Kick-off: powered hip exoskeleton for lifting

Our dealers look after warehouses where people pick heavy totes by hand all shift. They want a powered exoskeleton that helps the wearer straighten the hips when lifting. We plan 200 a year, fitted and serviced by the dealers with ordinary hand tools.

What it must do:
- Rated load: a 30 kg box, 15 kg in each hand. Arms tire first, so part of that weight must be able to bypass them.
- Assistance at each hip: 12 N m continuously and 36 N m for the second of a lift.
- The hips must follow a stumble at 500 degrees a second, and go free when power fails.
- Freedom at each hip: 110 degrees forward, 20 back, 25 outward and 5 inward.
- Three hours of work on a charge at 120 lifts an hour. A spare battery must stay below 100 Wh, the limit for passenger air luggage, and go in with one hand.

Who wears it: men and women over work clothes, with waists from 850 to 1,050 mm. The dealer needs 50 mm of adjustment in hip breadth, 70 mm in back length and 25 mm in thigh length.

Limits:
- Mass 5.7 kg ready to wear, battery included.
- At most 580 mm wide over the hips at the widest setting, so that the wearer gets between racks.
- Dry indoor use at 5 to 35 °C, with cardboard dust everywhere.
- An emergency stop to ISO 13850 that either hand can strike. One failed contact must not defeat it.
- Everything that touches the body comes off for washing.

Please come back with a layout, the load cases behind it, and a plain statement of what misses these targets.

**Design reasoning**

**What a lift asks of the frame**

A 30 kg box held 0.5 m ahead of the hips makes 30 × 9.81 × 0.5 = 147 N m. Two hips at 36 N m give about half of that for a second. The wearer still lifts. The machine has to put 72 N m between trunk and thighs without hurting either.

1. **Push on the thigh, 304 mm below the hip.** The force is 36.2 N m / 0.304 m = 119 N a leg. A cuff closer to the hip would press harder. The shoulders answer with about 125 N, 0.56 m above the lumbar pad, so the lumbar pad takes 2 × 119 + 125, about 360 N. Nothing reaches the floor: legs down to the shoes would add mass that 5.7 kg has no room for.

**Keeping the hips slim**

2. **Motors behind the back, chains to the hips.** A motor with a 22:1 coaxial gearbox at the hip needs no chain, but I estimate it at 60 mm deep, or 560 mm over both hips. That just passes the 580 mm limit, and it sits where the arms hang. With the motor 218 mm from the hip axis, its 37 mm case lies in the free space behind the body. The widest point is then the assist button: 2 × (205 + 15 + 40.5) = 521 mm.

3. **Chain, not toothed belt.** The 27-tooth hip sprocket has a pitch radius of 33.5 mm, so the pull is 36.2 / 0.0335 = 1.08 kN. A belt as narrow as the chain's 12 mm carries a few hundred newtons. The 219H bush chain breaks at 9 kN. An acetal guide and an acetal tensioner draw both strands in, so the housing is 82 mm wide at the hip but only 65 mm along its middle.

**Enough torque, still free to move**

4. **Ratio.** An 18-slot, 20-pole outer-rotor motor gives 0.62 N m rated and 1.86 N m peak. A planetary stage of 13, 45 and 104 teeth gives 9:1 inside the stator, and the 11:27 chain stage brings it to 22.1:1. At 88 % efficiency that makes 12.1 and 36.2 N m at the hip. The motor's constant is 0.62 / 4.4 = 0.141 N m/A. At 30 V, an almost empty battery, the hip therefore runs at 30 / 0.141 / 22.1 = 9.6 rad/s, or 552 degrees a second. A worm or a much higher ratio would hold the leg when power fails. There is no brake.

5. **Bearings where the pull is.** The hip sprocket is a cup over the hub, so the chain runs 15.25 mm from the chassis face and the outer 6805 bearing's middle lies at 15 mm. The pull goes almost straight into that bearing. The motor sprocket sits between a 6802 and a 6801.

6. **End stops.** Software limits stand at 25 degrees back and 130 forward. Five degrees beyond, one of two sprocket lugs meets a sector of the chassis. The force is 36.2 / 0.0271 = 1.34 kN on 16.7 mm² of metal, or 80 MPa. A rubber pad takes the last 1.2 mm.

**Letting the leg swing sideways**

7. **A free hinge 86 mm below the hip.** Its 8 mm hardened pin crosses the link fore and aft. The cuff's push bends the joint by 119 N × 218 mm = 25.9 N m and twists it by 119 N × 102 mm = 12.1 N m. Two bushes 17.5 mm apart carry both together as 1.63 kN each, or 24 MPa on 8 × 8.5 mm. Flats on the fitting stop it at 40 degrees out and 10 in. The cuff also tilts 15 degrees each way, so its edge does not dig in.

**One frame for many bodies**

8. **Telescopic tubes.** With the thigh about 70 degrees forward, the cuff's push passes 0.55 m from the cross tubes. Two tubes a side, 65 mm apart, carry it as a couple of 119 × 0.55 / 0.065 = 1.0 kN. They slide 30 mm a side, and the rear one stays guided over 76 mm. A single round tube would need a key against turning. The spine slides 80 mm. At full length the slotted inner tube carries 125 N × 173 mm on about 450 mm³, or 48 MPa. The thigh link has three settings 15 mm apart.

9. **Lumbar arm in 7075.** Where it is 6 mm thick it bears 360 N × 51 mm / 156 mm³ = 118 MPa.

10. **Load straps.** Webbing runs from the shoulder straps to loops round the hands. Its swivels and adjusters are rated at 1.5 kN, ten times the 147 N of 15 kg.

**Power, stop and dust**

11. **Ten 18650 cells, 36 V, 90 Wh.** An eleventh would reach 99 Wh. The pack slides up under the rear block, keyed one way round, and the hand that holds it squeezes both catches.

12. **Stop button on the right of the waist strap, facing forward.** It has two break contacts, and either alone cuts the motor supply. The controller compares them before it starts.

13. **No cable crosses a turning joint.** Each loom runs through the front cross tube, with a braided coil of slack for the width setting. Felt at the hip, foam under the cover and sealed hip bearings keep dust out.

**Making 200 sets a year**

- Milled 7075: chassis, levers, links, brackets, clamps and hip sprockets. Inside corners follow the cutter's radius, and bearing seats are cut in one set-up.
- Milled 6061: rear frame, motor cases, corner mounts and upper caps. The tubes are sawn 6061.
- Turned 42CrMo4: shafts, carriers, ring gears and motor sprockets. Suns and planets are hobbed 16MnCr5, case-hardened and ground.
- Nylon powder printing in PA12: covers, shells, battery housing, yoke and cuffs. The numbers are too small for moulds, and undercuts such as the catches need no slides.
- Laser cutting: lumbar plate, board tray, gaskets and textiles. Polyester edges seal as they are cut.
- Bought: motor kits, bearings, chains, cells, switches, buckles and fasteners.

**Putting it together**

1. Fit bearings, shaft and lever to each chassis, then the closed gearbox.
2. Lay the endless chain round both sprockets on the bench and lower all three on to their shafts. Fit guide and tensioner.
3. Turn the rotor into mesh in the open, over a shim, then slide the motor case on. Add boards, cap and cover.
4. Bond the sleeves and spine tube into the rear frame, and fit the main board. The cross tubes stand in their sleeves while the mounts are bonded on, so they cure in line.
5. Thread the looms, screw on the drives and pin on the legs.
6. Add the upper shell, yoke, lumbar arm, textiles, stop pod, lower shell, dock and battery.

For service, belt, harness and cuff bands unscrew. The chain's jack is reached from outside, but its lock screw needs the cover off.

**Check against the brief**

- 30 kg, with weight off the arms: to be tested. The metal fittings hold ten times the load, but the seams and the hand loops' hook-and-loop tape are unproven.
- 12 and 36 N m: 12.1 and 36.2 calculated, but the 88 % is assumed, and 87 % would give 11.9 and 35.7, both short. The torque must be measured before release, and the motor current must rise if it falls short. Heat and gear life: to be tested. The sun's flanks see an estimated 1,200 MPa at peak, the tightest point of the drive.
- 500 degrees a second: 552 calculated without load. Drag without power: to be tested.
- Hip freedom: met forward and back, 130 and 25 degrees against 110 and 20. The side hinge gives 40 out and 10 in, but it lies 86 mm below the wearer's hip. Outward is met by calculation: the cuff moves 218 × sin 40° = 140 mm, which at 304 mm from the hip is 27 degrees of leg. A flat at 30 degrees would give 109 mm and only 21 degrees. Inward is met too: 218 × sin 10° = 38 mm, or 7 degrees against 5. What the leg itself gets sideways is still to be tested.
- Adjustment: met, 60, 80 and 30 mm against 50, 70 and 25. At the longest thigh setting only one of the three screws that take up play still bears on the tongue, so the other two must move toward the hip, or the tongue must grow.
- Waist: met, 850 to 1,050 mm. The belt is about 1,020 mm round as laid out, with a 195 mm spare tail to let it out. An 850 mm waist takes in 170 mm, of the 205 mm of webbing that the buckle can take before the belt widens.
- Three hours: to be tested. A lift takes 2 × 36.2 × 1.75 = 127 J, so 120 an hour need 4 W of the 30 W available, before losses and walking.
- Below 100 Wh: met, 90 Wh. Fitting with one hand: to be tested; the pack clicks in, but its lead must then be plugged in too.
- 5.7 kg: missed. I estimate 6.5 kg, with steel chains and aluminium tubes. Carbon fibre spine tubes would save only about 85 g. I know no cheap way to lose 0.8 kg, so the buyer must choose: may it weigh 6.5 kg, or may it help with less torque from smaller drives? How much less is still to be worked out: two motors and two chains at 160 g each weigh only 640 g, so gears and housings would have to shrink too.
- 580 mm: met, 521 mm.
- Dust and temperature: to be tested.
- Emergency stop: two independent contacts; conformity to ISO 13850 to be tested, and so is the reach of either hand, above all the left, with the hand loops on.
- Washing: met. Belt, harness and cuff bands come off, the harness only after the stop pod, its cable and the cords that hold up the shoulder straps are freed from it. Glued on, the pads on the yoke and the rear block could only be wiped, so they pull off hook-and-loop tape: two strips of 25 × 50 mm on the yoke and one on the block, let into the foam.
- Hand tools: met for fitting, chain and textiles, which need hex keys, pliers and a cross-head screwdriver. Bonded joints and pressed-in bearings would have to come back to us; the buyer has still to say whether that will do.

The model below has the full-size drives at 6.5 kg; no smaller ones are drawn. The buyer's answer on mass must be in before release.

design.py (build123d, millimetres) builds the pieces and their assembly, and ends with product, the parts list, where each made piece names the folder of its shop programs. Its other words: bodies: what moves as one, the first standing still; joins: how the copies of a body hold; joints: a tree, each at 0 in the pose drawn; holds_by: the pair that keeps a setting, or hand, or load; stops: copies that meet at the end of a range; couples: gears, screws, belts and cables; cables: drawn only; order: each copy with the way it comes from, and how far; show: about six seconds of the product at work; stands: false if it is held, hung or bolted down; slings: cloth or cord fast to two bodies; bends: pressed aside as the other moves; yearly: how many are made in a year; spec: the ratings, loads, sizes and flows of such a product; drives: what moves each axis; tools: tool points with their payload; harnesses: wires and cables with their ends, holds and runs, cut to length. Part 1 of 4:

FILE: design.py
"""Powered hip exoskeleton for lifting: two chain-driven hips, a rear block with battery, a telescopic spine and a textile harness."""

import functools
import math

from build123d import *


# ---- Skeleton and pose
HIP_HEIGHT = 385.5  # above the lower edge of the left cuff
HALF_WIDTH = 205  # middle of the back to a chassis, at half the width setting
HOUSING_SLOPE, HOUSING_BEND = 62, 23
CHAIN_CENTRES = 218  # hip axis to motor axis
TUBE_CENTRES = 65  # motor axis and front cross tube to rear cross tube
FLEXION_RANGE, OVERTRAVEL = (-25, 130), 5
ABDUCTION_RANGE, CUFF_TILT = (-10, 40), 15
WIDTH_TRAVEL, SPINE_TRAVEL, BUTTON_TRAVEL = 30, 80, 2.4
LEFT, RIGHT = HANDS = (1, -1)

# ---- Standard parts
PITCH = {2.5: 0.45, 3: 0.5, 4: 0.7, 5: 0.8, 6: 1, 8: 1.25}
CLEAR = {2.5: 2.7, 3: 3.4, 4: 4.5, 5: 5.5}
CAP_HEAD = {2.5: (4.5, 2), 3: (5.5, 2.5), 4: (7, 3), 5: (8.5, 4)}  # ISO 4762: head, key
BUTTON_HEAD = {3: (5.7, 2), 4: (7.6, 2.5), 5: (9.5, 3)}  # ISO 7380: head, key
SUNK_HEAD = 2.24  # ISO 10642: head over thread diameter
B6805, B6802, B6801, B6800, B683, HK0509 = (25, 37, 7), (15, 24, 5), (12, 21, 5), (10, 19, 5), (3, 7, 3), (5, 9, 9)  # bore, outside, width
NEEDLE_D, NEEDLE_COUNT, CUP_WALL = 1.5, 10, 0.5
CLINCH_HOLE, STANDOFF_HOLE, SWITCH_TABS, SWITCH_DEPTH, INSERT = 5.4, 4.2, 5, 23, (4, 5, 6)
DOWEL_SEAT, DOWEL_SLIP = -0.02, 0.02  # reamed holes that grip a dowel, and that slip over one
RING_GRIP, BUSH_GRIP, JOURNAL = 0.01, 0.02, 0.005  # interference of outer rings (M7, with retaining compound), of bushes and cups (N7), and of inner rings (k5)
BOND_GAP, SLIP_JOURNAL = 0.03, -0.01  # a bonded outer ring; an inner ring that slides on (g6)
HIP_SEAT, CARRIER_SEAT, OUTBOARD_SEAT = (size[1] - RING_GRIP for size in (B6805, B6802, B6801))
PILOT_SEAT, ROTOR_SEAT, NEEDLE_SEAT = B683[1] + BOND_GAP, B6800[1] + BOND_GAP, HK0509[1] - BUSH_GRIP
REAM_STOCK, REAM_ROOM = 0.2, 0.7  # the drill before a reamer is so much smaller, and goes so much deeper
LEAD_IN, SHOWN_EDGE, BOARD_T = 0.3, 0.8, 1.6

# ---- Chain stage, 219H, greased: 1.1 kN of pull at peak, and it breaks at 9 kN; z counts outward from the inner face of the chassis
CHAIN_PITCH, CHAIN_LINKS, MOTOR_TEETH, HIP_TEETH = 7.774, 76, 11, 27
CHAIN_BUSH, CHAIN_PIN, CHAIN_H, CHAIN_WIDTHS, CHAIN_Z = 4.59, 3, 7.6, (5, 7.4, 9.6, 11.9), 15.25  # widths: inside, over the inner plates, the outer plates, the pins
TOOTH_W, TOOTH_SEAT, TOOTH_TIP = 4.5, 2.37, 2.4
TOOTH_Z = (CHAIN_Z - TOOTH_W / 2, CHAIN_Z + TOOTH_W / 2)
GUIDE, GUIDE_ARC, GUIDE_RUNS, GUIDE_T = (78, 24.5, 90), (-104, -92), (2, 33), 10  # a fixed slipper on the strand that pulls in a lift, 170 N at peak: x, y, radius
GUIDE_EYE, GUIDE_Z = (104, -27), CHAIN_Z - GUIDE_T / 2
SHOE_X, SHOE_R, SHOE_ARC, SHOE_RUNS, SHOE_BACK = 90, 35, (-128, -77), (2, 2), (75, 96, 25.5)  # the tensioner, on the slack strand; its back: from and to x, y
SHOE_Z, SHOE_FOOT, SHOE_SCREW, SHOE_PLAY = (5, 23.5), ((94, 107.5), (8, 29.7)), (103, 12), 0.2
TAKE_UP = (-0.8, 14.5)  # the tensioner's travel from a new chain: 8.6 mm of chain, which is its wear limit of about 1.5 %
RAIL_W, RAIL_END, RAIL_TOP, JACK_BLOCK = 10, -6, 8.5, (13.3, 20.3)  # the tensioner rides on the rail, astride the block of its jack; block: y, height
JACK_X, JACK_M, JACK_L = 84, 6, 20
MOTOR_SPROCKET = [(17.5, 4, 4.5), (18, 4.5, TOOTH_Z[0]), (33, *TOOTH_Z), (18, TOOTH_Z[1], 27.5), (14.6, 27.5, 28)], [(12.02, 4, 28)]
KEY, KEY_Z, KEY_SEAT, KEYWAY_TO = (4, 4, 22), 16, 3.5, 7.8  # DIN 6885 key on a 12 mm shaft; the end screw clamps the hub between its two bearings
HIP_CUP, HIP_WEB_Z, HIP_PILOT = (44.6, 50), (19, 23.2), 25.03
HIP_SHAFT = [(44, -5, -1), (28.4, -1, 0), (B6805[0] + JOURNAL, 0, 19.5)], [(21.4, -5, 10.5)]
HIP_SPACER = [(28.4, 7, 11.5)], [(25.1, 7, 11.5)]
HIP_BEARING_Z, SNAP_RING, SNAP_GROOVE = (0, 11.5), (34, 38.2, 1.2), 1.3
SNAP_RING_Z = (B6805[2], HIP_BEARING_Z[1] - SNAP_RING[2])
SNAP_GROOVE_Z = (SNAP_RING_Z[0] + SNAP_RING[2] - SNAP_GROOVE, SNAP_RING_Z[1])
STOP_BLOCK, STOP_FACE, STOP_TOP = 34, 8, 12.5  # sector of the chassis, between the strands: radius, half angle, height
LUG_R, LUG_ANGLE, LUG_Z = (25.2, 29), 30, 3.6  # two lugs of the sprocket meet it, metal on metal: 80 MPa at peak
STOP_R, STOP_PAD, STOP_PAD_Z = 27.5, (10, 4), 8  # the pad stands 1.2 out of both faces, and its seat keeps it in
FLEXION = {LEFT: 22, RIGHT: 38}

# ---- Motor and planetary stage, filled for life with 1.5 g of lithium EP grease
MODULE, SUN_TEETH, PLANET_TEETH, RING_TEETH, SUN_SHIFT, BACKLASH = 0.4, 13, 45, 104, 0.5, 0.02  # 1200 MPa on the sun's flanks at peak
PLANET_ORBIT = MODULE * (RING_TEETH - PLANET_TEETH) / 2
GEAR_RATIO, CHAIN_RATIO = 1 + RING_TEETH / SUN_TEETH, HIP_TEETH / MOTOR_TEETH
RING_PIN, RING_PIN_R, RING_PIN_Z, RING_PIN_ANGLES = (2, 10), 30, -4, (0, 90, 180, 270)  # spring pins that carry the ring gear's 15 N m
MOTOR_TORQUE, EFFICIENCY = (0.62, 1.86), 0.88  # N m, rated and peak
HIP_RATED, HIP_PEAK = (round(t * GEAR_RATIO * CHAIN_RATIO * EFFICIENCY, 1) for t in MOTOR_TORQUE)
STATOR_MOUNT = [(60, -6, -2), (76.36, -2, 0), (27.97, 0, 3.5)], [(46, -6, -2), (21.5, -2, -1), (CARRIER_SEAT, -1, 3.5)]
RING_TEETH_BORE, SHIELD, THRUST_WASHER = (41, -17.7, -7.8), (35, 42.8, 1), (5, 10, 0.3)  # shield and carrier ring shut the grease in
RING_GEAR = [(45.92, -18.7, -8.2), (48.5, -8.2, -6), (46.06, -6, -2)], [(43, -18.7, -17.7), RING_TEETH_BORE, (43, -7.8, -2)]
PLANET = [(MODULE * (PLANET_TEETH + 2), -17, -8)], [(NEEDLE_SEAT, -17, -8)]
SUN = [(5.9, -25.5, -20), (6.4, -20, -7.9), (B683[0] + SLIP_JOURNAL, -7.9, -4.6)], []
CARRIER = [(32, -7.6, -2.6), (16.8, -2.6, -1), (B6802[0] + JOURNAL, -1, 3.9), (B6801[0] + SLIP_JOURNAL, 3.9, 32.9)], [(PILOT_SEAT, -7.6, -4.6), (5.5, -4.6, -3.6)]
CARRIER_THREAD, CARRIER_RING, CARRIER_RING_Z, PLANET_PIN = 11, (34, 7.2, 2), -19.5, (5, 16)
ROTOR_BELL = [(B6800[0] + JOURNAL, -28, -22.6), (12.4, -22.6, -22), (73.6, -22, -21), (70.74, -21, -20)], [(6.1, -28, -26), (5, -26, -20)]
ROTOR_WINDOW, SPLINE_GRIP = 16, 0.02
THRUST_Z = (CARRIER[0][0][1] - THRUST_WASHER[2], CARRIER_RING_Z + CARRIER_RING[2])
STATOR_SLOTS, STATOR_BORE, STATOR_D, STATOR_Z, COIL_Z = 18, 46, 66.4, (-17.2, -8.2), (-19, -6.4)
ROTOR_POLES, ROTOR_BORE, ROTOR_IRON, ROTOR_Z = 20, 67.2, (70.8, 73.6), (-21, -8)
LEAD_X, LEAD_Z, PHASE_Y, SENSOR_Y = 35, -4.8, 2, -4  # where the leads leave the stator
MAGNET = (6, 2.5)

# ---- Drive housing
HIP_R, WAIST_R, REAR_R = 41, 32.5, 26
NECK_X, NECK_BLEND, BEND_BLEND = 52, 60, 20
CHASSIS_H, CHASSIS_WALL, CHASSIS_FLOOR, CHASSIS_SKIN, CORNER_R = 28, 2, 3, 1.4, 4.2
HUB_D, HUB_H, PILOT_D = 43, 18.5, 28
FLOOR_POCKET = (54, 169), (-28.5, 28.5)
BOSS_D, CAP_POST_D, CABLE_HOLE, CABLE_HOLE_D = 6.6, 9, (51, 0), 13
HIP_BOARD_Z, HIP_BOARD_POSTS = 26, [(53, -6.5), (167, -6.5)]  # between the strands, wherever the tensioner stands
HIP_BOARD = [(-8, -10, 2), (171, -10, 2), (171, 10, 2), (148, 10, 2), (148, 29.8, 2), (135, 29.8, 2), (135, 10, 2), (-8, 10, 2)]  # corners: x, y, radius
HIP_PLUG, WALL_TIE, MOTOR_TIE, TIE_MOUNT = (144, 23.5), (175, 24), (31, 14), (10, 7, 4)
COVER_BOSSES, COVER_POST = [(x, y) for x in (128, 187) for y in (-27, 27)], (45, 0)  # the screw in the post also passes the hip board
COVER_SCREWS = [*COVER_BOSSES, COVER_POST]
COVER_INSET, COVER_TOP, COVER_SKIN, COVER_END = 0.8, 32.5, 1.8, 206
COVER_RIB_X, COVER_RIB_Y, COVER_RIB_H = (42, 170), (11, 21), 1.4
GASKET_T, GASKET_GAP, GASKET_NIP, GASKET_INSET = 1.5, 1, 0.5, (0.4, 2)  # foam, squeezed a third under the cover and a quarter against the upper cap
HIP_CAP_TOP, RAMP_R = 38.5, (36, 51)
DISC_X, LAMP_X, LAMP_D = 70, 33, 4
DISC_BOSS, DISC_SEAT, DISC_LEDGE, DISC_PLAY = (27.8, 35), (23, 35.7), (24.4, 33.5), 0.6  # diameter, height; pressed at its rim, the disc rocks on its clip and still trips
DISC_CLIP, DISC_FOAM, DISC_TIP, DISC_TIP_Z = (19, 23.2, 1.2), (28, 40, 6), (5, 6), 29.45  # the soft tip stands 0.35 over the switch; 5 N trip it
DISC_D, DISC_STEM, DISC_EDGE = 40, 20, 0.6
DISC = ([(DISC_STEM, 30.6, 32.2), (DISC_CLIP[0], 32.2, DISC_LEDGE[1]), (DISC_STEM, DISC_LEDGE[1], DISC_SEAT[1] + BUTTON_TRAVEL), (DISC_D, DISC_SEAT[1] + BUTTON_TRAVEL, 40.5)],
        [(16, 30.6, 34.5), (DISC_TIP[0] + 0.1, 34.5, DISC_TIP_Z + DISC_TIP[1])])
CAP_TOP, CAP_EDGE, CAP_EYE, CAP_LAND = 36.5, 2, 18, 0.2
CAP_RECESSES = [(0, 43, 0, 1), (0, 23, 1, 2.3), (TUBE_CENTRES, 33, 0, 1), (TUBE_CENTRES, 18.5, 1, 3.5)]  # x, diameter, depth of the bevelled mouth and of the floor
CAP_WALL, CAP_BOSS_D, CAP_POCKET_DEPTH = 2.6, 28, 5.5
CAP_DOWELS = [(28, -25.5), (28, 25.5)]
CASE_R, CASE_L, CASE_WALL, BULKHEAD_Z = 40, 37, 1.8, (-24.6, -23)
CASE_SCREWS, CASE_BOSS_D, CASE_THREAD = [(44, -21), (44, 21), (66, -18.5), (66, 18.5)], 8.6, 11
CASE_WINDOW, ROTOR_BOSS, ROTOR_BEARING_Z = (64, 38, 25), (24, 16.5, -28.4), -27.6
PARTITION_X, LEAD_NOTCH = (39.7, 41.5), (20, LEAD_Z - 2.4)  # a wall keeps the leads from the rotor; its notch: width, floor
DRIVER_Z, DRIVER_R, DRIVER_TAIL = -30.6, 30.5, (40, 42)
MOUNT_WEB, PLUG_POCKET = 2, (47, 0, 40, 18)
MOUNT_T, MOUNT_POCKET, SOCKET_D, SOCKET_L, SOCKET_BORE, SOCKET_EYE = 3.5, (37, 42, 44, 1.5), 30, 25, 25.6, 22
FRONT_PIN, PIN_LUG = (4, 6), (16.5, 5)  # two short pins lock the front tube and leave its bore to the loom; their lugs: reach, radius

# ---- Thigh: x runs down the thigh from the hip, y rearward on the left leg
LEVER_R, LEVER_W, LEVER_Z, LEVER_POCKET, LEVER_PILOT = 30, 51, (-11, -1.35), (48, 42, 42, 7), 44.05
HINGE_X, HINGE_Z, KNUCKLE_R, KNUCKLE_X, HINGE_STOP = 86, -6, 8, 72.5, 8.5
HINGE_PIN, HINGE_BUSH, FORK_GAP, FORK_RELIEF = (7.97, 54, 12, 2), (8, 10, 9.5, 15, 1), 28.2, 6.4  # pin: diameter, length, head, its height
E_CLIP, HINGE_WINDOW = (6, 12, 0.7), (HINGE_X + 3, 0, 10, 8.6, 1.8)
CUFF_WASHER = (10.2, 16, 0.2, 0.8)  # wave washer: bore, outside, sheet, fitted height; 1.23 high when free
DUST_RING = (45, 49, 1.5)  # soft felt, squeezed a tenth
TONGUE_W, TONGUE_END, TONGUE_SCREWS, EDGE_SCREWS = 26, 201, [(150, 0), (165, 0)], [(153 + 22 * k, -5) for k in range(3)]  # the edge screws take up the tongue's play
LINK_X, LINK_W, LINK_Z, CHANNEL_Z, CHANNEL_END = (101, 331), 38, (-10, -2), -7, 272
LINK_HOLES, LINK_WINDOWS = [(120 + 15 * k, 0) for k in range(4)], [(222, 84, 18), (304, 22, 26)]  # the holes lengthen the thigh by 15 or 30
FACING_X, FACING_W, FACING_T = (143, 276.5), 35, 1
CUFF_X, BRACKET_H, BRACKET_Y, BRACKET_T = 304, 54, (-71, 19), 5
BRACKET_SLOT, BRACKET_SLOT_X, BRACKET_SCREW_Y, BRACKET_RECESS = (-59, -2), 17.5, (-14, -5), (-54, 11, 22, 2.5)
PIVOT, FOOT, FOOT_Z, PIVOT_PLAY, PIVOT_THREAD, TILT_PIN_R = (0, -59), (24, 29), -18, 0.3, 15, 12.5
PIVOT_M, PIVOT_D, PIVOT_L, PIVOT_HEAD = 8, 10, 16, (16, 7)  # ISO 7379 shoulder screw
CUFF_CENTRE, CUFF_R, CUFF_FLAT, CUFF_H, CUFF_T, SHELL_T, SHELL_BOSS = (327, -22, -108), 68.5, 10, 96, 1, 2.2, 34
SPAR, SPAR_W = [(-59, -19, 0), (-77, -19, 15), (-103, -72, 70), (-99, -120, 60), (-84, -146, 0), (-59, -146, 0)], 10  # the rib that carries the thigh's push to the pivot: y, z, radius

# ---- Back: x runs rearward from the motor axis, y up the spine, z to the wearer's left
SLEEVE, CROSS_TUBE, REAR_TUBE = (28, 1.2, 220), (25.4, 1.2, 110), (25.4, 1.2, 146)  # diameter, wall, length; the rear tube guides over 76 at least
LOOM_D, LINER_WALL, LINER_L, TUBE_TIE_Z, TUBE_TIE = 5.2, 1.2, 6, 32, (3.2, 7)  # holes for a tie: diameter, centres
LOOM_GUIDE_Y, LOOM_LUG = (-21.4, -9.5), (-26, 5)
SLIT_W, TUBE_SLIT, STOP_SLOT_W, LOOM_WINDOW = 4.4, (3.5, 26), 4.2, (16, 26)
CLAMP_W, CLAMP_R, CLAMP_WAIST, CLAMP_STEP, CLAMP_STOP_Z, LIP_BORE = 14, 17, 10, 5, -1, 26.4
CLAMP_SCREWS, CLAMP_PLAY = [(TUBE_CENTRES / 2 + x, 0) for x in (-12, 12)], 0.05
CLAMP_Z, CLAMP_NOSE = SLEEVE[2] / 2 - CLAMP_STEP, CLAMP_R + 3.5
FRAME = [(-22, -20, 2), (12, -20, 20), (24, -17.5, 20), (82.5, -17.5, 17), (82.5, 17.5, 17), (30, 17.5, 6.5), (30, 30, 0), (-6, 30, 0), (-6, 18, 6.5), (-22, 18, 2)]
FRAME_W, FRAME_BORE, FRAME_POCKET = 36, 28.2, (32.5, 3, 30, 22)
SHELL_POSTS, HOOD_SCREW, LUMBAR_SCREWS = [(21, -12.7), (45, -12.7)], (-14, 13), [(-14.5, 0), (13, 0)]
POST_L, POST_STUD, POST_PAD = 10, 8, (12, 4)  # hexagon posts that carry the lower shell and the battery
SPINE_X, SPINE_SOCKET, SPINE_Y, INNER_Y = 12, (35, 30.25, 80), (20, 330), (240, 448)
SPINE_TUBE, INNER_TUBE = (30, 2.2, SPINE_Y[1] - SPINE_Y[0]), (25.4, 1.2, INNER_Y[1] - INNER_Y[0])
SPINE_COLLAR_W, YOKE_CLAMP_W, SPINE_STOP_Y = 16, 12, 323
SPINE_PIN_Y, COLLAR_Y, YOKE_CLAMP_Y, COLLAR_WALL, COLLAR_FOOT, COLLAR_EAR = 55, 324, 416, 3.5, 24, 9
MAST = [(22.9, -12, 0), (25.4, 0, 3), (9, 3, 66)], [(18, -12, -1)]
MAST_EYE = (3.5, 59)
YOKE = [(-32, 312, 14), (32, 312, 14), (38, 376, 25), (108, 388, 10), (108, 440, 10), (-108, 440, 10), (-108, 388, 10), (-38, 376, 25)]
YOKE_T, YOKE_RIB_W, YOKE_RIB_Y, YOKE_SCREW_X = 4, 6, (400, 432), 12
YOKE_WEB_T, YOKE_SEAT = 6.5, (36, 12.5)  # thicker between the ribs, with a seat for the clamp
YOKE_RIB = [(-102, 0), (102, 0), (102, 1.5), (38, 10.5), (-38, 10.5), (-102, 1.5)]  # across, height
BLOCK = [(-6, -78, 4), (46, -78, 5), (68, -33, 30), (87, -16, 14), (87, 16, 14), (66, 27, 30), (38, 57, 25), (38, 107, 4), (-12, 107, 4), (-12, 32, 6), (-21, 23, 4), (-21, -25, 4), (-6, -36, 6)]
BLOCK_W, BLOCK_WALL, BLOCK_EDGE, BLOCK_LIP = 68, 2, 3, 4
BLOCK_PAD, BLOCK_DIMPLE = ((50, 103), 62, 5), ((34, 45), 7, 0.5)  # pad: from and to y, width, thickness; dimple: place, diameter, depth
POWER_BUTTON, STOP_LEAD = (30, -41), (38, 34)  # the stop button's lead
POD, POD_X, POD_WALL, POD_AXIS, POD_LID_T, POD_BOSS = (60, 26, 29), 140, 1.8, 15.5, 3, (5, 5.5)  # the stop button faces forward on the right of the waist, where either hand strikes it
POD_SCREWS = [(x, y) for x in (-28.5, -51) for y in (-8.5, 8.5)]
POD_FACE, POD_FRAME, POD_MOUTH, POD_PLAY = (25, 28.6, 2), ((-6, 2), 29.4, 31), 20, 0.2  # the button is tightened in its face, which then slides into the frame
STOP_HOLE, STOP_KEYWAY, STOP_DEPTH = 16.2, (1.7, 9.8), 30  # IEC 60947-5-1 panel hole, with its keyway against turning: width, reach
STOP_CORD, GRIP_HOLE, GRIP_PANEL, GRIP_HEAD, GRIP_L = 3.9, (8, 7.3), 1.6, (11, 4.8), 12  # strain relief bushings; hole: diameter, flats
BATTERY_PLUG, BATTERY_PLUG_ANGLE = (55, -59.6), -26
MAIN_BOARD = [(-2, -70, 2), (47.3, -70, 2), (65.3, -33, 2), (65.3, -22, 2), (-2, -22, 2)]
MAIN_BOARD_Z, MAIN_BOARD_HOLES = -8, [(2, -66), (36, -66), (59, -26.5), (2, -26.5)]
TRAY_T, DOCK_SCREWS = 2, (12, 32)
TRAY = [(19, -7, 0, 16, 52), (19, -21, 0, -3, 65), (19, -34, 0, -3, 64), (19, -66, 0, -3, 43), (19, -75, 3, -3, 43), (-9, -75, 0, -3, 43)]  # x, y, bend radius, from, to
BATTERY_X, BATTERY, BATTERY_Y, BATTERY_WALL, BATTERY_R = 25, (49, 102), (-165.5, -82.5), 1.8, 7
LID_T, CELL, CELL_PITCH = 3.5, (18.4, 65), 18.6
BATTERY_LEAD, GROMMET = (1.5 * CELL_PITCH, -142), (5, 8, 12)  # grommet: cable, hole, flange
LID_TONGUE = (GROMMET[1] - 0.4, 11, 1.2)  # shuts the lead's slot: its width, and width and thickness of the strip behind the wall
DOCK_Y, DOCK_WALL, DOCK_ROOF, DOCK_PLAY, DOCK_SHOULDER = (-124, -78), 2.2, 3.5, 0.4, (22, -90, 25)
DOCK_LEAD_IN, DOCK_RIM, BATTERY_KEY = 2, (1, 5), (6, 4)  # the key lets the pack in one way round only
CATCH_W, CATCH_T, CATCH_ROOM, CATCH_BARB, CATCH_BACK = 18, 2, 2.5, 1.8, 1.2  # the hand that holds the pack squeezes both catches, with 7 N
CATCH_ROOT, CATCH_PAD, CATCH_Y, CATCH_TIP = -150, (-137, -126), -117, -112

# ---- Sockets, with their nets in the order of the pins
LOOM_NETS, HIP_NETS, PHASES = ["+36V", "RUN", "CANH", "GND", None, "CANL"], ["+3V3", "GND", "ANGLE", "BUTTON", "LAMP"], ["U", "V", "W"]
STOP_NETS = ["ON", "GND", "SAFE", "HOLD"]  # in this order round the cable, so the cores of one contact don't lie side by side
LOOM_SOCKETS = {LEFT: ("J2", (7, -54)), RIGHT: ("J3", (22, -60))}  # upright on the main board
HIP_SOCKET_Y, SENSOR_SOCKET_Y = -14.5, 12.5  # on the driver board

# ---- Textiles
PLATE_T, BELT_T, WEB_T, STRAP_T, WEBBING = 2, 1.5, 1, 3, 25
LAP, PLY_GAP, TAILS = 1.5, 0.2, {"belt": 195, "waist": 180, "cuff": 100, "shoulder": 130, "chest": 80, "load": 100}  # a sewn end laps 1.5 widths; spare lengths
BELT_TILT, STRAP_TILT = 21, 6  # of the hip belt and the waist strap, from level
ARM_W, ARM_T, ARM_ROOT_T, ARM_KNEE_Y, ARM_DROP = 26, 6, 10, -61, 60
LUMBAR_LOAD = 360  # N, with which the wearer's back answers both drives
LUMBAR_PLATE, LUMBAR_DROP, PLATE_SCREWS = (88, 72, 10), 40, [(0, -14), (0, 14)]
STRAP_TAB_FOOT, STRAP_TAB = (-37, 25.5), 29
BELT_SCREWS, STRAP_SCREWS = [(y, z) for y in (-34, 34) for z in (-22, 22)], [(-7, 0), (7, 0)]
SHOULDER_SCREWS, CUFF_SCREWS, CUFF_WEBBING, CUFF_BRIDGE = 24, 20, 38, 46
BELT_DEPTH, BELT_HALF, BELT_CORNERS, BELT_W = 266, 168, (108, 100), (50, 90)  # front, rear
STRAP_DEPTH, STRAP_HALF, STRAP_CORNERS, STRAP_BUCKLE_X = 262, 166, (74, 56), 95
HIP_PAD, HIP_PAD_T = [(8, 40, 20), (56, -22, 30), (161, -22, 25), (146, 100, 45), (35, 121, 45)], 14
HIP_PAD_SEAM, SEAM_DEPTH = ((0, 165), (58, 62)), 2  # a quilting seam runs across the pad, above the belt
LUMBAR_PAD, BACK_PAD, CUFF_PAD_T, PAD_EDGE = (126, 100, 20), (86, 120, 10), 5, 5
PAD_TAPE, BACK_TAPES = (50, 25, 2.5), (340, 390)  # hook-and-loop tape, both halves closed, let into the pads that come off the yoke and the rear block; heights on the yoke
WAIST_PAD, WAIST_PAD_DROP = (100, 70, HIP_PAD_T), 15  # covers the strap's screws, their tab and the lumbar screws below it
SHOULDER_Z, SHOULDER_W, SHOULDER_LOCK, BUCKLE_TAB_L = 78, 50, 76, 75
SHOULDER_LINE = [(-17.5, 390, 0), (-17.5, 465, 24), (-172, 478, 70), (-234, 376, 50)]
LOAD_TAB = [(0, 0, 0, -12, 12), (54.5, 0, 2.5, -12, 12), (54.5, -6.5, 2.5, -12, 12), (14, -1.4, 0, -12, 12)]
LOAD_EYE, SWIVEL = (52, -3.2), (33, 40, 4)  # swivel: width, height, bar
LOAD_Y, SWIVEL_LOOP, LOAD_FLARE = 3, [(42, 1.6, 0), (-2.5, -3.5, 2.5), (-2.5, 3, 2.5)], [(243, 25), (323, 52), (354, 52)]  # flare: x, width
LOAD_SWING, LOAD_SPREAD = {LEFT: 15, RIGHT: -17}, {LEFT: 14, RIGHT: 16}
HAND_X, HAND_LOOP, ADJUSTER_X, ADJUSTER_SLOT = 342, (92, 38, 22), 130, 6
# Side-release buckles by webbing: width, height, length, socket, slot, bar, wall, mouth
BUCKLES = {25: (31, 8, 49, 31, 3.5, 3.2, 1.4, 6), 38: (43.5, 8.5, 63, 41, 4, 4, 1.5, 7.5), 50: (57, 10, 78, 51, 4.6, 5, 1.8, 9)}
PLY = {25: WEB_T, 38: WEB_T, 50: BELT_T}


# ---- Places
def polar(r, angle, centre=(0, 0)):
    return centre[0] + r * math.cos(math.radians(angle)), centre[1] + r * math.sin(math.radians(angle))


def circle_of(r, count, start=0):
    return [polar(r, start + 360 * k / count) for k in range(count)]


def slope(a, b):
    return math.degrees(math.atan2(b[1] - a[1], b[0] - a[0]))


def turn(angle):
    return Rot(0, 0, angle)


def spot(frame, x=0, y=0, z=0):
    return [round(v, 4) for v in (frame * Pos(x, y, z)).position]


def way(frame, x=0, y=0, z=0):
    return [round(v, 6) for v in (frame * Pos(x, y, z)).position - frame.position]


FLANGE_SCREWS, FLANGE_DOWELS = circle_of(18, 6), circle_of(18, 2, 90)
SPROCKET_SCREWS, SPROCKET_DOWELS = circle_of(8.5, 3), circle_of(8.5, 3, 60)
PLANET_PINS, ROTOR_WINDOWS = circle_of(PLANET_ORBIT, 3), circle_of(23, 6)
STATOR_SCREWS = [polar(26.5, a) for a in (50, 150, -150, -50)]
CAP_SCREWS = [polar(27, a) for a in (94, -94)]
DRIVER_POSTS = [polar(26.5, a) for a in (90, 180, -90)]
MOUNT_SCREWS = [polar(35.7, 135), polar(35.7, -135), (32, -29.5), (79, -16.6), (79, 16.6), (32, 29.5)]
BRACKET_SCREWS = [(CUFF_X + s * BRACKET_SLOT_X, y) for s in (-1, 1) for y in BRACKET_SCREW_Y]
TILT_PIN = (PIVOT[0], PIVOT[1] + TILT_PIN_R)
POST_Z = {LEFT: FRAME_W / 2, RIGHT: FRAME_W / 2 + TRAY_T}  # the right posts also hold the board tray
LEAN = HOUSING_SLOPE - HOUSING_BEND
STOP_ANGLE = 90 - HOUSING_BEND - sum(FLEXION_RANGE) / 2
LUG_FACE = (FLEXION_RANGE[1] - FLEXION_RANGE[0]) / 2 + OVERTRAVEL + STOP_FACE
STOP_SEAT = polar(STOP_R, STOP_ANGLE)
MOUNT_Z = -CASE_L - MOUNT_T
BACK_PAD_Y = YOKE[4][1] - BACK_PAD[1] / 2
SLEEVE_STOPS = {h: SLEEVE[2] / 2 + h * (CLAMP_Z + CLAMP_STOP_Z) for h in HANDS}
STOP_SLOT_Z = HALF_WIDTH + MOUNT_Z - CLAMP_Z - CLAMP_STOP_Z

FLIP = Rot(180, 0, 0)
UPRIGHT = Rot(-90, 0, 0)  # z along y
REARWARD = Rot(0, 90, 0)  # z along x
ALONG_Y = Plane(UPRIGHT)
BEND = Pos(CHAIN_CENTRES, 0) * turn(-HOUSING_BEND)
SAGITTAL = Pos(0, 0, HIP_HEIGHT) * Rot(90, 0, 0)
TRUNK = SAGITTAL * turn(HOUSING_SLOPE) * BEND
SIDE = {h: SAGITTAL * turn(HOUSING_SLOPE) * Rot(90 - 90 * h, 0, 0) * Pos(0, 0, HALF_WIDTH) for h in HANDS}
MOTOR = {h: SIDE[h] * Pos(CHAIN_CENTRES, 0) * turn(-h * HOUSING_BEND) for h in HANDS}
THIGH = {h: SIDE[h] * turn(-h * (90 + HOUSING_BEND + FLEXION[h])) for h in HANDS}
BRACKET = {h: THIGH[h] * Pos(CUFF_X, 0) * turn(90 - 90 * h) for h in HANDS}
CUFF = {h: THIGH[h] * Pos(CUFF_CENTRE[0], h * CUFF_CENTRE[1], CUFF_CENTRE[2]) * Plane.YZ.location * turn(90 - 90 * h) for h in HANDS}
SPINE = TRUNK * Pos(SPINE_X, 0) * UPRIGHT
BACK = TRUNK * Pos(SPINE_X - COLLAR_FOOT - YOKE_T, 0) * REARWARD
PACK = TRUNK * Pos(BATTERY_X, 0) * UPRIGHT


# ---- Outlines of lines and arcs
def tangents(circles):
    """A band drawn anticlockwise round circles (x, y, r; r < 0 presses from outside): for each its centre, r, first angle and sweep."""
    normals = []
    for (x0, y0, r0), (x1, y1, r1) in zip(circles, circles[1:] + circles[:1]):
        normals.append(math.degrees(math.atan2(y1 - y0, x1 - x0) - math.acos((r0 - r1) / math.hypot(x1 - x0, y1 - y0))))
    return [((x, y), r, normals[k - 1], (normals[k] - normals[k - 1]) % math.copysign(360, r)) for k, (x, y, r) in enumerate(circles)]


def corner(before, at, after):
    """The arc that rounds the corner (x, y, radius), in the same terms."""
    first, second = slope(before, at), slope(at, after)
    sweep = (second - first + 180) % 360 - 180
    r = math.copysign(at[2], sweep)
    start = polar(-r * math.tan(math.radians(sweep / 2)), first, at)
    return polar(r, first + 90, start), r, first - 90, sweep


def outline(arcs):
    with BuildSketch() as sketch:
        with BuildLine():
            ends = [[polar(r, first + f * sweep, centre) for f in (0, 0.5, 1)] for centre, r, first, sweep in arcs]
            for k, points in enumerate(ends):
                Line(ends[k - 1][2], points[0])
                if arcs[k][1]:
                    ThreePointArc(*points)
        make_face()
    return sketch.sketch


def wrapped(circles, inset=0):
    return outline(tangents([(x, y, r - inset) for x, y, r in circles]))


def rounded(corners, inset=0):
    arcs = [corner(corners[k - 1], c, corners[(k + 1) % len(corners)]) for k, c in enumerate(corners)]
    return outline([(centre, r - inset, first, sweep) for centre, r, first, sweep in arcs])


def stepped(steps, inside=False, edge=LEAD_IN):
    """Points (r, z) along turned steps, with a lead-in on each edge that stands out."""
    sign, points = (-1 if inside else 1), []
    for k, (d, z0, z1) in enumerate(steps):
        for j, z, inward in ((k - 1, z0, 1), (k + 1, z1, -1)):
            rise = sign * (d - steps[j][0]) / 2 if 0 <= j < len(steps) else 9
            c = edge if rise > 1.5 * edge and z1 - z0 > 3.5 * edge else 0
            points += [(d / 2 - sign * c, z), (d / 2, z + inward * c)][::inward] if c else [(d / 2, z)]
    return points


def half_section(shape, edge=LEAD_IN):
    """Outside and inside of a turned piece, both from its low end; a bore that ends early is blind."""
    outside, inside = stepped(shape[0], edge=edge), stepped(shape[1], True, edge)
    if inside and inside[-1][1] < outside[-1][1]:
        d, _, floor = shape[1][-1]
        inside = [p for p in inside if p[1] < floor - 1.1 * edge] + [(d / 2, floor), (0, floor), (0, outside[-1][1])]
    return outside, inside or [(0, outside[0][1]), (0, outside[-1][1])]


def flank(teeth, r, shift, thinner):
    """Half the angle that an involute tooth of 20 degrees takes at radius r."""
    pressure = math.radians(20)
    there = math.acos(min(1, MODULE * teeth / 2 * math.cos(pressure) / r))
    return math.degrees((math.pi / 2 + 2 * shift * math.tan(pressure) - thinner / MODULE) / teeth + math.tan(pressure) - pressure - math.tan(there) + there)


def gear(teeth, root, tip, shift=0, thinner=BACKLASH):
    """A toothed outline with one tooth on +x."""
    low = max(root, MODULE * teeth / 2 * math.cos(math.radians(20)))
    radii, step = (low, (low + tip) / 2, tip), 360 / teeth
    with BuildSketch() as sketch:
        with BuildLine():
            for k in range(teeth):
                for s in (-1, 1):
                    ThreePointArc(*(polar(r, k * step + s * flank(teeth, r, shift, thinner)) for r in radii))
                    if low > root:
                        Line(*(polar(r, k * step + s * flank(teeth, r, shift, thinner)) for r in (root, low)))
                Line(*(polar(tip, k * step + s * flank(teeth, tip, shift, thinner)) for s in (-1, 1)))
                Line(polar(root, k * step + flank(teeth, root, shift, thinner)), polar(root, (k + 1) * step - flank(teeth, root, shift, thinner)))
        make_face()
    return sketch.sketch


def ring_teeth():
    return gear(RING_TEETH, RING_TEETH_BORE[0] / 2 - 0.05, MODULE * (RING_TEETH / 2 + 1.25), thinner=-2 * BACKLASH)


def sun_spline():
    return gear(SUN_TEETH, ROTOR_BELL[1][1][0] / 2 - 0.05, (SUN[0][0][0] - SPLINE_GRIP) / 2, SUN_SHIFT)


def pitch_radius(teeth):
    return CHAIN_PITCH / 2 / math.sin(math.pi / teeth)


def sprocket(teeth):
    """Teeth to ISO 606, with a gap on +x."""
    pin, half, flank_r = (pitch_radius(teeth), 0), 65 - 45 / teeth, 0.12 * CHAIN_BUSH * (teeth + 2)
    centre = polar(TOOTH_SEAT + flank_r, 180 - half, pin)
    side = [polar(flank_r, math.degrees(f * CHAIN_BUSH / flank_r) - half, centre) for f in (0, 0.5, 1)]
    with BuildSketch() as gap:
        with BuildLine():
            for s in HANDS:
                ThreePointArc(*((x, s * y) for x, y in side))
            ThreePointArc(side[0], polar(TOOTH_SEAT, 180, pin), (side[0][0], -side[0][1]))
            Polyline(side[2], (pin[0] + CHAIN_PITCH, 0), (side[2][0], -side[2][1]))
        make_face()
    with BuildSketch() as sketch:
        Circle(pin[0] + TOOTH_TIP)
        with PolarLocations(0, teeth):
            add(gap.sketch, mode=Mode.SUBTRACT)
    return sketch.sketch


def sector(inner, outer, first, sweep):
    return outline([((0, 0), outer, first, sweep), ((0, 0), inner, first + sweep, -sweep)])


# ---- Features
def pad(sketch, z0, z1, mode=Mode.ADD, plane=Plane.XY):
    extrude(plane.offset(z0) * sketch, amount=z1 - z0, dir=plane.z_dir, mode=mode)


def pocket(sketch, z0, z1, plane=Plane.XY):
    pad(sketch, z0, z1, Mode.SUBTRACT, plane)


def discs(points, d):
    with BuildSketch() as sketch:
        with Locations(*points):
            Circle(d / 2)
    return sketch.sketch


def oblong(x, y, length, width, r=0):
    with BuildSketch() as sketch:
        with Locations((x, y)):
            if 2 * r >= min(length, width):
                SlotOverall(max(length, width), min(length, width), rotation=90 * (width > length))
            elif r:
                RectangleRounded(length, width, r)
            else:
                Rectangle(length, width)
    return sketch.sketch


def span(xs, ys, r=0):
    return oblong(sum(xs) / 2, sum(ys) / 2, abs(xs[1] - xs[0]), abs(ys[1] - ys[0]), r)


def flatted(d, across):
    with BuildSketch() as sketch:
        Circle(d / 2)
        Rectangle(2 * d, across, mode=Mode.INTERSECT)
    return sketch.sketch


def about(width):
    return -width / 2, width / 2


def holes(points, d, z0, z1, plane=Plane.XY):
    pocket(discs(points, d), z0, z1, plane)


def tapped(points, m, mouth, end, plane=Plane.XY):
    """Blind threads, drilled two pitches deeper than they are tapped."""
    holes(points, m, mouth, end, plane)
    holes(points, m - PITCH[m], end, end + math.copysign(2 * PITCH[m], end - mouth), plane)


def reamed(points, d, mouth, end):
    holes(points, d, mouth, end)
    holes(points, round(d) - REAM_STOCK, end, end + math.copysign(REAM_ROOM, end - mouth))


def cones(points, d0, d1, z0, z1, plane=Plane.XY):
    with Locations(*(plane.location * Pos(x, y, (z0 + z1) / 2) * Rot(180 * (z1 < z0), 0, 0) for x, y in points)):
        Cone(d0 / 2, d1 / 2, abs(z1 - z0), mode=Mode.SUBTRACT)


def countersunk(points, m, face, end, plane=Plane.XY):
    holes(points, CLEAR[m], face, end, plane)
    cones(points, SUNK_HEAD * m, m, face, face + math.copysign((SUNK_HEAD - 1) * m / 2, end - face), plane)


def seat(points, d, mouth, end, plane=Plane.XY):
    """Bores with a lead-in at the mouth."""
    holes(points, d, mouth, end, plane)
    cones(points, d + 2 * LEAD_IN, d - 2 * LEAD_IN, mouth, mouth + math.copysign(2 * LEAD_IN, end - mouth), plane)


def revolved(shape, edge=LEAD_IN, mode=Mode.ADD):
    outside, inside = half_section(shape, edge)
    with BuildSketch(Plane.XZ) as section:
        Polygon(*outside, *inside[::-1], align=None)
    revolve(section.sketch, Axis.Z, mode=mode)


def tube(d, wall, length):
    pad(discs(ORIGIN, d), 0, length)
    holes(ORIGIN, d - 2 * wall, 0, length)


def folds(rows):
    """A strip along rows (x, y, bend radius, from z, to z): its arcs, and the two ends of each flat."""
    arcs = [corner(*rows[k - 1:k + 2]) for k in range(1, len(rows) - 1)]
    ends = [rows[0][:2], *(polar(r, first + f * sweep, centre) for centre, r, first, sweep in arcs for f in (0, 1)), rows[-1][:2]]
    return arcs, list(zip(ends[::2], ends[1::2]))


def strip(rows, t):
    """Sheet or cloth of thickness t, bent about lines along z."""
    arcs, flats = folds(rows)
    for k, (p, q) in enumerate(flats):
        a, b = rows[k], rows[k + 1]
        face = Face(Wire.make_polygon([(*p, a[3]), (*q, b[3]), (*q, b[4]), (*p, a[4])]))
        extrude(face.moved(Location(face.normal_at() * -t / 2)), amount=t)
        if b[2]:
            centre, r, first, sweep = arcs[k]
            pad(outline([(centre, r + t / 2, first, sweep), (centre, r - t / 2, first + sweep, -sweep)]), b[3], b[4])


ORIGIN = [(0, 0)]
TUBES = [(0, 0), (TUBE_CENTRES, 0)]


# ---- The chain's way: the tensioner stands where it is taut
def chain_arcs(shoe_y):
    guide, shoe = ((x, s * (y + r), -math.hypot(r + CHAIN_H / 2, CHAIN_PITCH / 2)) for s, (x, y, r) in ((-1, GUIDE), (1, (SHOE_X, shoe_y, SHOE_R))))
    return tangents([(0, 0, pitch_radius(HIP_TEETH)), guide, (CHAIN_CENTRES, 0, pitch_radius(MOTOR_TEETH)), shoe])


def chain_links(arcs):
    """For each wheel and guide, the links on it and in the free run after it."""
    return [(math.radians(sweep) / 2 / math.asin(CHAIN_PITCH / 2 / r), math.dist(polar(r, first + sweep, centre), polar(to[1], to[2], to[0])) / CHAIN_PITCH)
            for (centre, r, first, sweep), to in zip(arcs, arcs[1:] + arcs[:1])]


def taut():
    near, far = 0, 20
    while far - near > 1e-4:
        y = (near + far) / 2
        near, far = (y, far) if sum(map(sum, chain_links(chain_arcs(y)))) > CHAIN_LINKS else (near, y)
    return round(near, 1)


def on_chain(s):
    """The point so many links along the pitch line."""
    s %= sum(map(sum, CHAIN_RUNS))
    for (centre, r, first, sweep), (wrap, run) in zip(CHAIN_ARCS, CHAIN_RUNS):
        if s <= wrap + run:
            return polar(max(s - wrap, 0) * CHAIN_PITCH, first + sweep + 90, polar(r, first + sweep * min(s / wrap, 1), centre))
        s -= wrap + run


SHOE_Y = taut()
CHAIN_ARCS = chain_arcs(SHOE_Y)
CHAIN_RUNS = chain_links(CHAIN_ARCS)
FIRST_PIN = {h: (-90 - HOUSING_BEND - FLEXION[h] - CHAIN_ARCS[0][2]) * HIP_TEETH / 360 % 1 for h in HANDS}
CARRIER_ANGLE = {h: CHAIN_ARCS[2][2] + (FIRST_PIN[h] - sum(map(sum, CHAIN_RUNS[:2]))) % 1 * 360 / MOTOR_TEETH for h in HANDS}
GEARS = {h: SIDE[h] * Pos(CHAIN_CENTRES, 0) * turn(h * CARRIER_ANGLE[h]) for h in HANDS}


def gear_turn(h, teeth, place=0):
    """How far a gear stands turned on its carrier, at its place in degrees; the sun's teeth count negative."""
    return (-h * (HOUSING_BEND + CARRIER_ANGLE[h]) - place) % (360 / RING_TEETH) * RING_TEETH / teeth


def bent(points):
    """Points given about the motor axis, in the frame of the chassis."""
    return [tuple(spot(BEND, *p)[:2]) for p in points]


CROOK_X = CHAIN_CENTRES - (WAIST_R + BEND_BLEND) * math.tan((math.radians(HOUSING_BEND) - math.asin((WAIST_R - REAR_R) / TUBE_CENTRES)) / 2)
HOUSING = [(0, 0, HIP_R), (NECK_X, -WAIST_R - NECK_BLEND, -NECK_BLEND), (CROOK_X, -WAIST_R - BEND_BLEND, -BEND_BLEND), (*bent(TUBES)[1], REAR_R),
           (CHAIN_CENTRES, 0, WAIST_R), (NECK_X, WAIST_R + NECK_BLEND, -NECK_BLEND)]
CAP = [(0, 0, WAIST_R), (TUBE_CENTRES, 0, REAR_R)]
CASE = [(0, 0, CASE_R), (TUBE_CENTRES, 0, REAR_R)]

# ---- The textiles' ways
def band(points, width):
    return [(*p, *about(width)) for p in points]


def bar_height(webbing):
    return 4 * PLY[webbing] + 2 * PLY_GAP


def buckle_bars(webbing):
    """From the middle of a closed buckle to the faces on which its fixed and its running strap pull."""
    _, _, length, _, slot, bar, _, _ = BUCKLES[webbing]
    return length / 2 - bar, length / 2 - 2 * bar - slot


def reeved(rows, webbing, side, tail=0, around=0):
    """A band whose first end goes round a bar, or around a strap so wide, on its left (1) or right, and lies back on itself: sewn down, or as the tail of a ladder."""
    t, bar = PLY[webbing], around or BUCKLES[webbing][5]
    top, ply, length = bar_height(webbing) + t, t + PLY_GAP, tail or bar + 3 * BUCKLES[webbing][5] + LAP * webbing
    over = [(bar + t / 2, top), (bar + t / 2, ply)] if tail else [(bar + t, top), (bar + t + top, ply)]
    start = Pos(*rows[0][:2]) * turn(slope(rows[0], rows[1]))
    end = [(*spot(start, x, side * y)[:2], 1.5 * t) for x, y in ((-t / 2, 0), (-t / 2, top), *over)]
    arcs, flats = folds(rows)
    here, heading = spot(start, 0, side * ply), slope(rows[0], rows[1])
    for (centre, r, first, sweep), flat in zip(arcs, flats):
        if length < math.dist(*flat) + 10:
            break
        r, length = r - side * ply, length - math.dist(*flat)
        sweep = math.copysign(min(abs(sweep), math.degrees((length - 2 * t) / abs(r))), sweep)
        end.append((*polar(r / math.cos(math.radians(sweep / 2)), first + sweep / 2, centre), abs(r)))
        here, heading, length = polar(r, first + sweep, centre), first + sweep + 90, length - r * math.radians(sweep)
    end.append((*polar(length, heading, here), 0))
    return band(end[::-1], webbing) + rows[1:]


def buckled(rows, webbing, tail):
    """A belt drawn anticlockwise from the bar of its buckle's socket to the ladder of its plug."""
    return reeved(reeved(rows, webbing, -1)[::-1], webbing, 1, tail)


ARM_FRONT, ARM_KNEE = FRAME[0][0] - ARM_ROOT_T, (FRAME[0][0] - ARM_T / 2, ARM_KNEE_Y)
DROP_WAY, TAB_WAY = 270 - LEAN + BELT_TILT, 90 - LEAN + STRAP_TILT
ON_DROP = Pos(*ARM_KNEE) * turn(DROP_WAY - 90) * Pos(ARM_T / 2 + PLATE_T, LUMBAR_DROP) * Rot(90, 0, 0)  # x forward, z up
ON_TAB = Pos(*STRAP_TAB_FOOT) * turn(TAB_WAY + 90) * Pos(0, -STRAP_TAB / 2) * Rot(90, 0, 0)
KNEE_SHIFT = ARM_T / 2 * math.tan(math.radians(270 - DROP_WAY) / 2)
TAB_BACK = spot(ON_TAB, -ARM_T, 0, STRAP_TAB / 2)[:2]
LUMBAR_ARM = [*((*spot(ON_DROP, -PLATE_T - x, 0, LUMBAR_DROP - ARM_DROP)[:2], 1) for x in (0, ARM_T)), (FRAME[0][0], ARM_KNEE_Y - KNEE_SHIFT, 13),
              (*polar((FRAME[0][0] - TAB_BACK[0]) / math.cos(math.radians(TAB_WAY)), TAB_WAY, TAB_BACK), 6.5), (*TAB_BACK, 1), (*polar(STRAP_TAB, TAB_WAY, STRAP_TAB_FOOT), 1), (*STRAP_TAB_FOOT, 2),
              (ARM_FRONT, FRAME[-1][1] + 2.5, 6.5), (ARM_FRONT, FRAME[0][1] - 2, 20), (FRAME[0][0] - ARM_T, ARM_KNEE_Y + 12, 20), (FRAME[0][0] - ARM_T, ARM_KNEE_Y + KNEE_SHIFT, 10)]
BELT_SIDE = [(BELT_DEPTH, BELT_HALF, BELT_CORNERS[0], *about(BELT_W[0])), (BELT_T / 2, BELT_HALF, BELT_CORNERS[1], *about(BELT_W[1]))]
BELT_ENDS = band([(BELT_DEPTH, s * y, 0) for s, y in zip(HANDS, buckle_bars(BELT_W[0]))], BELT_W[0])
HIP_BELT = buckled([BELT_ENDS[0], *BELT_SIDE, *((x, -y, *more) for x, y, *more in BELT_SIDE[::-1]), BELT_ENDS[1]], BELT_W[0], TAILS["belt"])
WAIST_STRAP = buckled(band([(STRAP_BUCKLE_X - buckle_bars(WEBBING)[0], STRAP_HALF, 0), *((WEB_T / 2, s * STRAP_HALF, STRAP_CORNERS[1]) for s in HANDS),
                            *((STRAP_DEPTH, -s * STRAP_HALF, STRAP_CORNERS[0]) for s in HANDS), (STRAP_BUCKLE_X + buckle_bars(WEBBING)[1], STRAP_HALF, 0)], WEBBING), WEBBING, TAILS["waist"])
STRAP_FOOT = [(*spot(ON_TAB, STRAP_DEPTH + WEB_T, 0, z)[:2], r) for z, r in ((30, 20), (-WEBBING / 2 - 1, 0))]
TAIL_WAY = slope(STRAP_FOOT[0], SHOULDER_LINE[-1]) + math.degrees(math.asin((STRAP_T + WEB_T) / 2 / math.dist(STRAP_FOOT[0][:2], SHOULDER_LINE[-1][:2])))
ON_LOCK = Pos(*STRAP_FOOT[0][:2]) * turn(TAIL_WAY) * Pos(SHOULDER_LOCK, 0)  # x up the strap, y forward
SHOULDER_STRAP = band([*SHOULDER_LINE, (*spot(ON_LOCK, 12, -(STRAP_T + WEB_T) / 2)[:2], 0)], SHOULDER_W)
# Each shoulder webbing ends in a loop through which the waist strap runs, so both stay under their shoulders at a girth of 750 to 1200
SHOULDER_WEBBING = reeved(reeved(band([(*spot(ON_LOCK, -ADJUSTER_SLOT / 2)[:2], 0), *STRAP_FOOT], WEBBING), WEBBING, -1, TAILS["shoulder"])[::-1], WEBBING, -1, around=WEBBING + 2)
BUCKLE_TAB, CHEST_STRAP = (reeved(band([(0, 0, 0), (BUCKLE_TAB_L, 0, 0)], WEBBING), WEBBING, 1, tail) for tail in (0, TAILS["chest"]))

LOAD_HANGER = reeved(band([(ADJUSTER_X - ADJUSTER_SLOT / 2, LOAD_Y, 0), *SWIVEL_LOOP[::-1]], WEBBING - 1), WEBBING, -1)
LOAD_STRAP = reeved([(x, LOAD_Y, 0, *about(width)) for x, width in ((ADJUSTER_X + ADJUSTER_SLOT / 2, WEBBING), *LOAD_FLARE)], WEBBING, 1, TAILS["load"])
YOKE_INSERTS = [(h * SHOULDER_Z + x, YOKE_CLAMP_Y) for h in HANDS for x in about(SHOULDER_SCREWS)]
CHEST_TOP, CHEST_END = folds(SHOULDER_STRAP)[1][2]
CHEST = TRUNK * Pos(*CHEST_TOP) * turn(slope(CHEST_TOP, CHEST_END)) * Pos(0, -STRAP_T / 2)  # x down the chest, -y forward
TAB = {h: CHEST * Pos(WEBBING + 8, -WEB_T / 2, h * SHOULDER_Z) for h in HANDS}
RING = {h: Pos(*spot(TAB[h], *LOAD_EYE)) * Rot(90, 0, 0) * turn(LOAD_SWING[h] - 90) for h in HANDS}
HANG = {h: RING[h] * Pos(SWIVEL[1], 0) * Rot(90 * h, 0, 0) * turn(LOAD_SPREAD[h]) for h in HANDS}


def loop(length, width, r, t):
    """The corners of a band whose first end lies inside its last, on +x."""
    x, y = length / 2, width / 2
    return [(x - t - PLY_GAP, y, r - t - PLY_GAP), (-x, y, r), (-x, -y, r), (x, -y, r), (x, y - r, 0)]


CUFF_STRAP_R, LINER_R, TUCK_R = CUFF_R + (CUFF_T + WEB_T) / 2, CUFF_R - (CUFF_T + CUFF_PAD_T) / 2, CUFF_R - CUFF_T - PLY_GAP
CUFF_BAND = band([(CUFF_FLAT - 2, -TUCK_R, 0), (TUCK_R, -TUCK_R, TUCK_R - CUFF_FLAT), *loop(2 * CUFF_R, 2 * CUFF_R, CUFF_R - CUFF_FLAT, CUFF_T)], CUFF_H)
CUFF_PAD = band([(CUFF_FLAT - 4, LINER_R, 0), *((-LINER_R, h * LINER_R, LINER_R - CUFF_FLAT) for h in HANDS), (CUFF_FLAT - 4, -LINER_R, 0)], CUFF_H - 4)
CUFF_BEND, SHELL_R = CUFF_STRAP_R - CUFF_FLAT, CUFF_STRAP_R + WEB_T / 2
CUFF_SIDE = [(CUFF_STRAP_R, CUFF_BRIDGE, 6), (CUFF_FLAT + CUFF_BEND * (CUFF_STRAP_R - CUFF_BRIDGE) / (CUFF_BEND + CUFF_BRIDGE - CUFF_FLAT), CUFF_STRAP_R, CUFF_BEND), (-CUFF_STRAP_R, CUFF_STRAP_R, CUFF_BEND)]
CUFF_STRAP = buckled(band([(CUFF_STRAP_R, buckle_bars(CUFF_WEBBING)[0], 0), *CUFF_SIDE, *((x, -y, r) for x, y, r in CUFF_SIDE[::-1]), (CUFF_STRAP_R, -buckle_bars(CUFF_WEBBING)[1], 0)], CUFF_WEBBING),
                     CUFF_WEBBING, TAILS["cuff"])
HAND_R = HAND_LOOP[1] / 2 - 1.5
HAND_BAND = band([(HAND_LOOP[1] / 2 - WEB_T - PLY_GAP, HAND_R - HAND_LOOP[0] / 2, 0), *loop(HAND_LOOP[1], HAND_LOOP[0], HAND_R, WEB_T)], HAND_LOOP[2])  # hook-and-loop tape, set to the hand


# ---- Drive housing
def ribs(points, d, reach=12):
    """Bosses that run out into the nearest long wall."""
    with BuildSketch() as sketch:
        for x, y in points:
            add(oblong(x, y + math.copysign(reach / 2, y), d, d + reach, d / 2))
    return sketch.sketch


def room_in(walls, *bosses):
    """The pocket that a cutter clears between walls and bosses."""
    with BuildSketch() as room:
        add(walls)
        for boss in bosses:
            add(boss, mode=Mode.SUBTRACT)
        offset(amount=-CORNER_R)
        offset(amount=CORNER_R)
    return room.sketch


def blended(*shapes):
    """Outlines joined, with the round inside corners that a cutter leaves."""
    with BuildSketch() as plan:
        for shape in shapes:
            add(shape)
        offset(amount=CORNER_R)
        offset(amount=-CORNER_R)
    return plan.sketch


def rail(end, play=0):
    """The plan of the tensioner's rail, from this y out into the wall."""
    return span([JACK_X + x for x in about(RAIL_W + play)], (end, HIP_R), 2.7)


@functools.cache
def make_chassis_left():
    walls, bosses = wrapped(HOUSING, CHASSIS_WALL), [ribs(COVER_BOSSES, BOSS_D), BEND * ribs(CAP_SCREWS + CAP_DOWELS, BOSS_D)]
    seats = [(JACK_BLOCK[1], rail(JACK_BLOCK[0])), (GUIDE_Z, ribs([GUIDE_EYE], BOSS_D)), (RAIL_TOP, rail(RAIL_END)), (SHOE_Z[0], discs([SHOE_SCREW], CAP_POST_D))]
    posts = wrapped([(*p, BOSS_D / 2) for p in (COVER_POST, HIP_BOARD_POSTS[0])]) + discs(HIP_BOARD_POSTS[1:], BOSS_D)
    with BuildPart() as part:
        pad(wrapped(HOUSING), 0, CHASSIS_H)
        pad(blended(wrapped(HOUSING, LEAD_IN), BEND * wrapped(CASE, LEAD_IN)), 0, CHASSIS_SKIN)  # this flange shuts the motor case
        # The chain's room, down by steps: the jack's block, the guide's seat, the tensioner's rail and the seat of its foot
        for top, plan in seats:
            pocket(room_in(walls, *bosses), top, CHASSIS_H)
            bosses.append(plan)
        pocket(room_in(walls, *bosses), CHASSIS_FLOOR, CHASSIS_H)
        pocket(room_in(span(*FLOOR_POCKET), *bosses, posts), CHASSIS_SKIN, CHASSIS_FLOOR)
        holes([(JACK_X, CHAIN_Z)], JACK_M, 0, -HIP_R, Plane.XZ)
        tapped([GUIDE_EYE], 3, GUIDE_Z, GUIDE_Z - 7)
        holes([SHOE_SCREW], 3, 0, SHOE_Z[0])
        # Hub for two 6805 bearings and their circlips, and the stop block with the seat for its pad
        pad(discs(ORIGIN, HUB_D), CHASSIS_FLOOR, HUB_H)
        pad(blended(discs(ORIGIN, HUB_D), sector(HUB_D / 4, STOP_BLOCK, STOP_ANGLE - STOP_FACE, 2 * STOP_FACE)), CHASSIS_FLOOR, STOP_TOP)
        holes([STOP_SEAT], STOP_PAD[0], STOP_PAD_Z, STOP_TOP)
        seat(ORIGIN, HIP_SEAT, 0, HUB_H)
        seat(ORIGIN, HIP_SEAT, HUB_H, 0)
        for z in SNAP_GROOVE_Z:
            holes(ORIGIN, SNAP_RING[1], z, z + SNAP_GROOVE)
        # Posts for the hip board, the cover and the upper cap
        pad(posts, CHASSIS_FLOOR, HIP_BOARD_Z)
        pad(discs(bent(TUBES[1:]), CAP_POST_D), CHASSIS_FLOOR, CHASSIS_H)
        tapped(HIP_BOARD_POSTS, 2.5, HIP_BOARD_Z, HIP_BOARD_Z - 6)
        tapped(COVER_BOSSES + bent(CAP_SCREWS), 3, CHASSIS_H, CHASSIS_H - 9)
        tapped([COVER_POST], 3, HIP_BOARD_Z, CHASSIS_H - 9)
        tapped(bent(TUBES[1:]), 5, CHASSIS_H, CHASSIS_H - 9)
        reamed(bent(CAP_DOWELS), 3 + DOWEL_SEAT, CHASSIS_H, CHASSIS_H - 5)
        # Floor: the motor's pilot, screws and the cable's way
        seat(bent(ORIGIN), PILOT_D, 0, CHASSIS_FLOOR)
        holes(bent(STATOR_SCREWS), CLEAR[3], 0, CHASSIS_FLOOR)
        holes(bent(CASE_SCREWS), CLEAR[5], 0, CHASSIS_FLOOR)
        holes(bent([CABLE_HOLE]), CABLE_HOLE_D, 0, CHASSIS_FLOOR)
    return part.part


def make_chassis_right():
    with BuildPart() as part:
        mirror(make_chassis_left(), Plane.XZ)
    return part.part


def cover_plan(inset):
    with BuildSketch() as plan:
        add(wrapped(HOUSING, inset))
        add(span((-HIP_R, COVER_END + COVER_INSET - inset), about(3 * HIP_R)), mode=Mode.INTERSECT)
        add(discs(bent(ORIGIN), 2 * (WAIST_R + inset) - 1), mode=Mode.SUBTRACT)
    return plan.sketch


def cover_slab(inset, top, edge):
    with BuildPart() as slab:
        pad(cover_plan(inset), CHASSIS_H + GASKET_GAP, top)
        if edge:
            fillet(slab.edges().group_by(Axis.Z)[-1].filter_by(lambda e: e.center().X < CHAIN_CENTRES - CASE_R), edge)
    return slab.part


def cover_form(inset, skin, edge):
    """The flat cover with the raised hip cap, whose ramp curves round the disc."""
    low, high, start = COVER_TOP - skin, HIP_CAP_TOP - skin, RAMP_R[0] + skin / 4
    end = start + 2 * (RAMP_R[1] - RAMP_R[0])
    with BuildPart() as form:
        add(cover_slab(inset + 0.8 * edge, high, 2 * edge))
        with BuildSketch(Plane.XZ.shift_origin((DISC_X, 0, 0))):
            Polygon((0, 0), (start, 0), (start, low), (end, 2 * high - low), (0, 2 * high - low), align=None)
        revolve(axis=Axis((DISC_X, 0, 0), (0, 0, 1)), mode=Mode.SUBTRACT)
        pocket(span((DISC_X, CHAIN_CENTRES), about(3 * HIP_R)), 0, high)
        add(cover_slab(inset, low, edge))
    return form.part
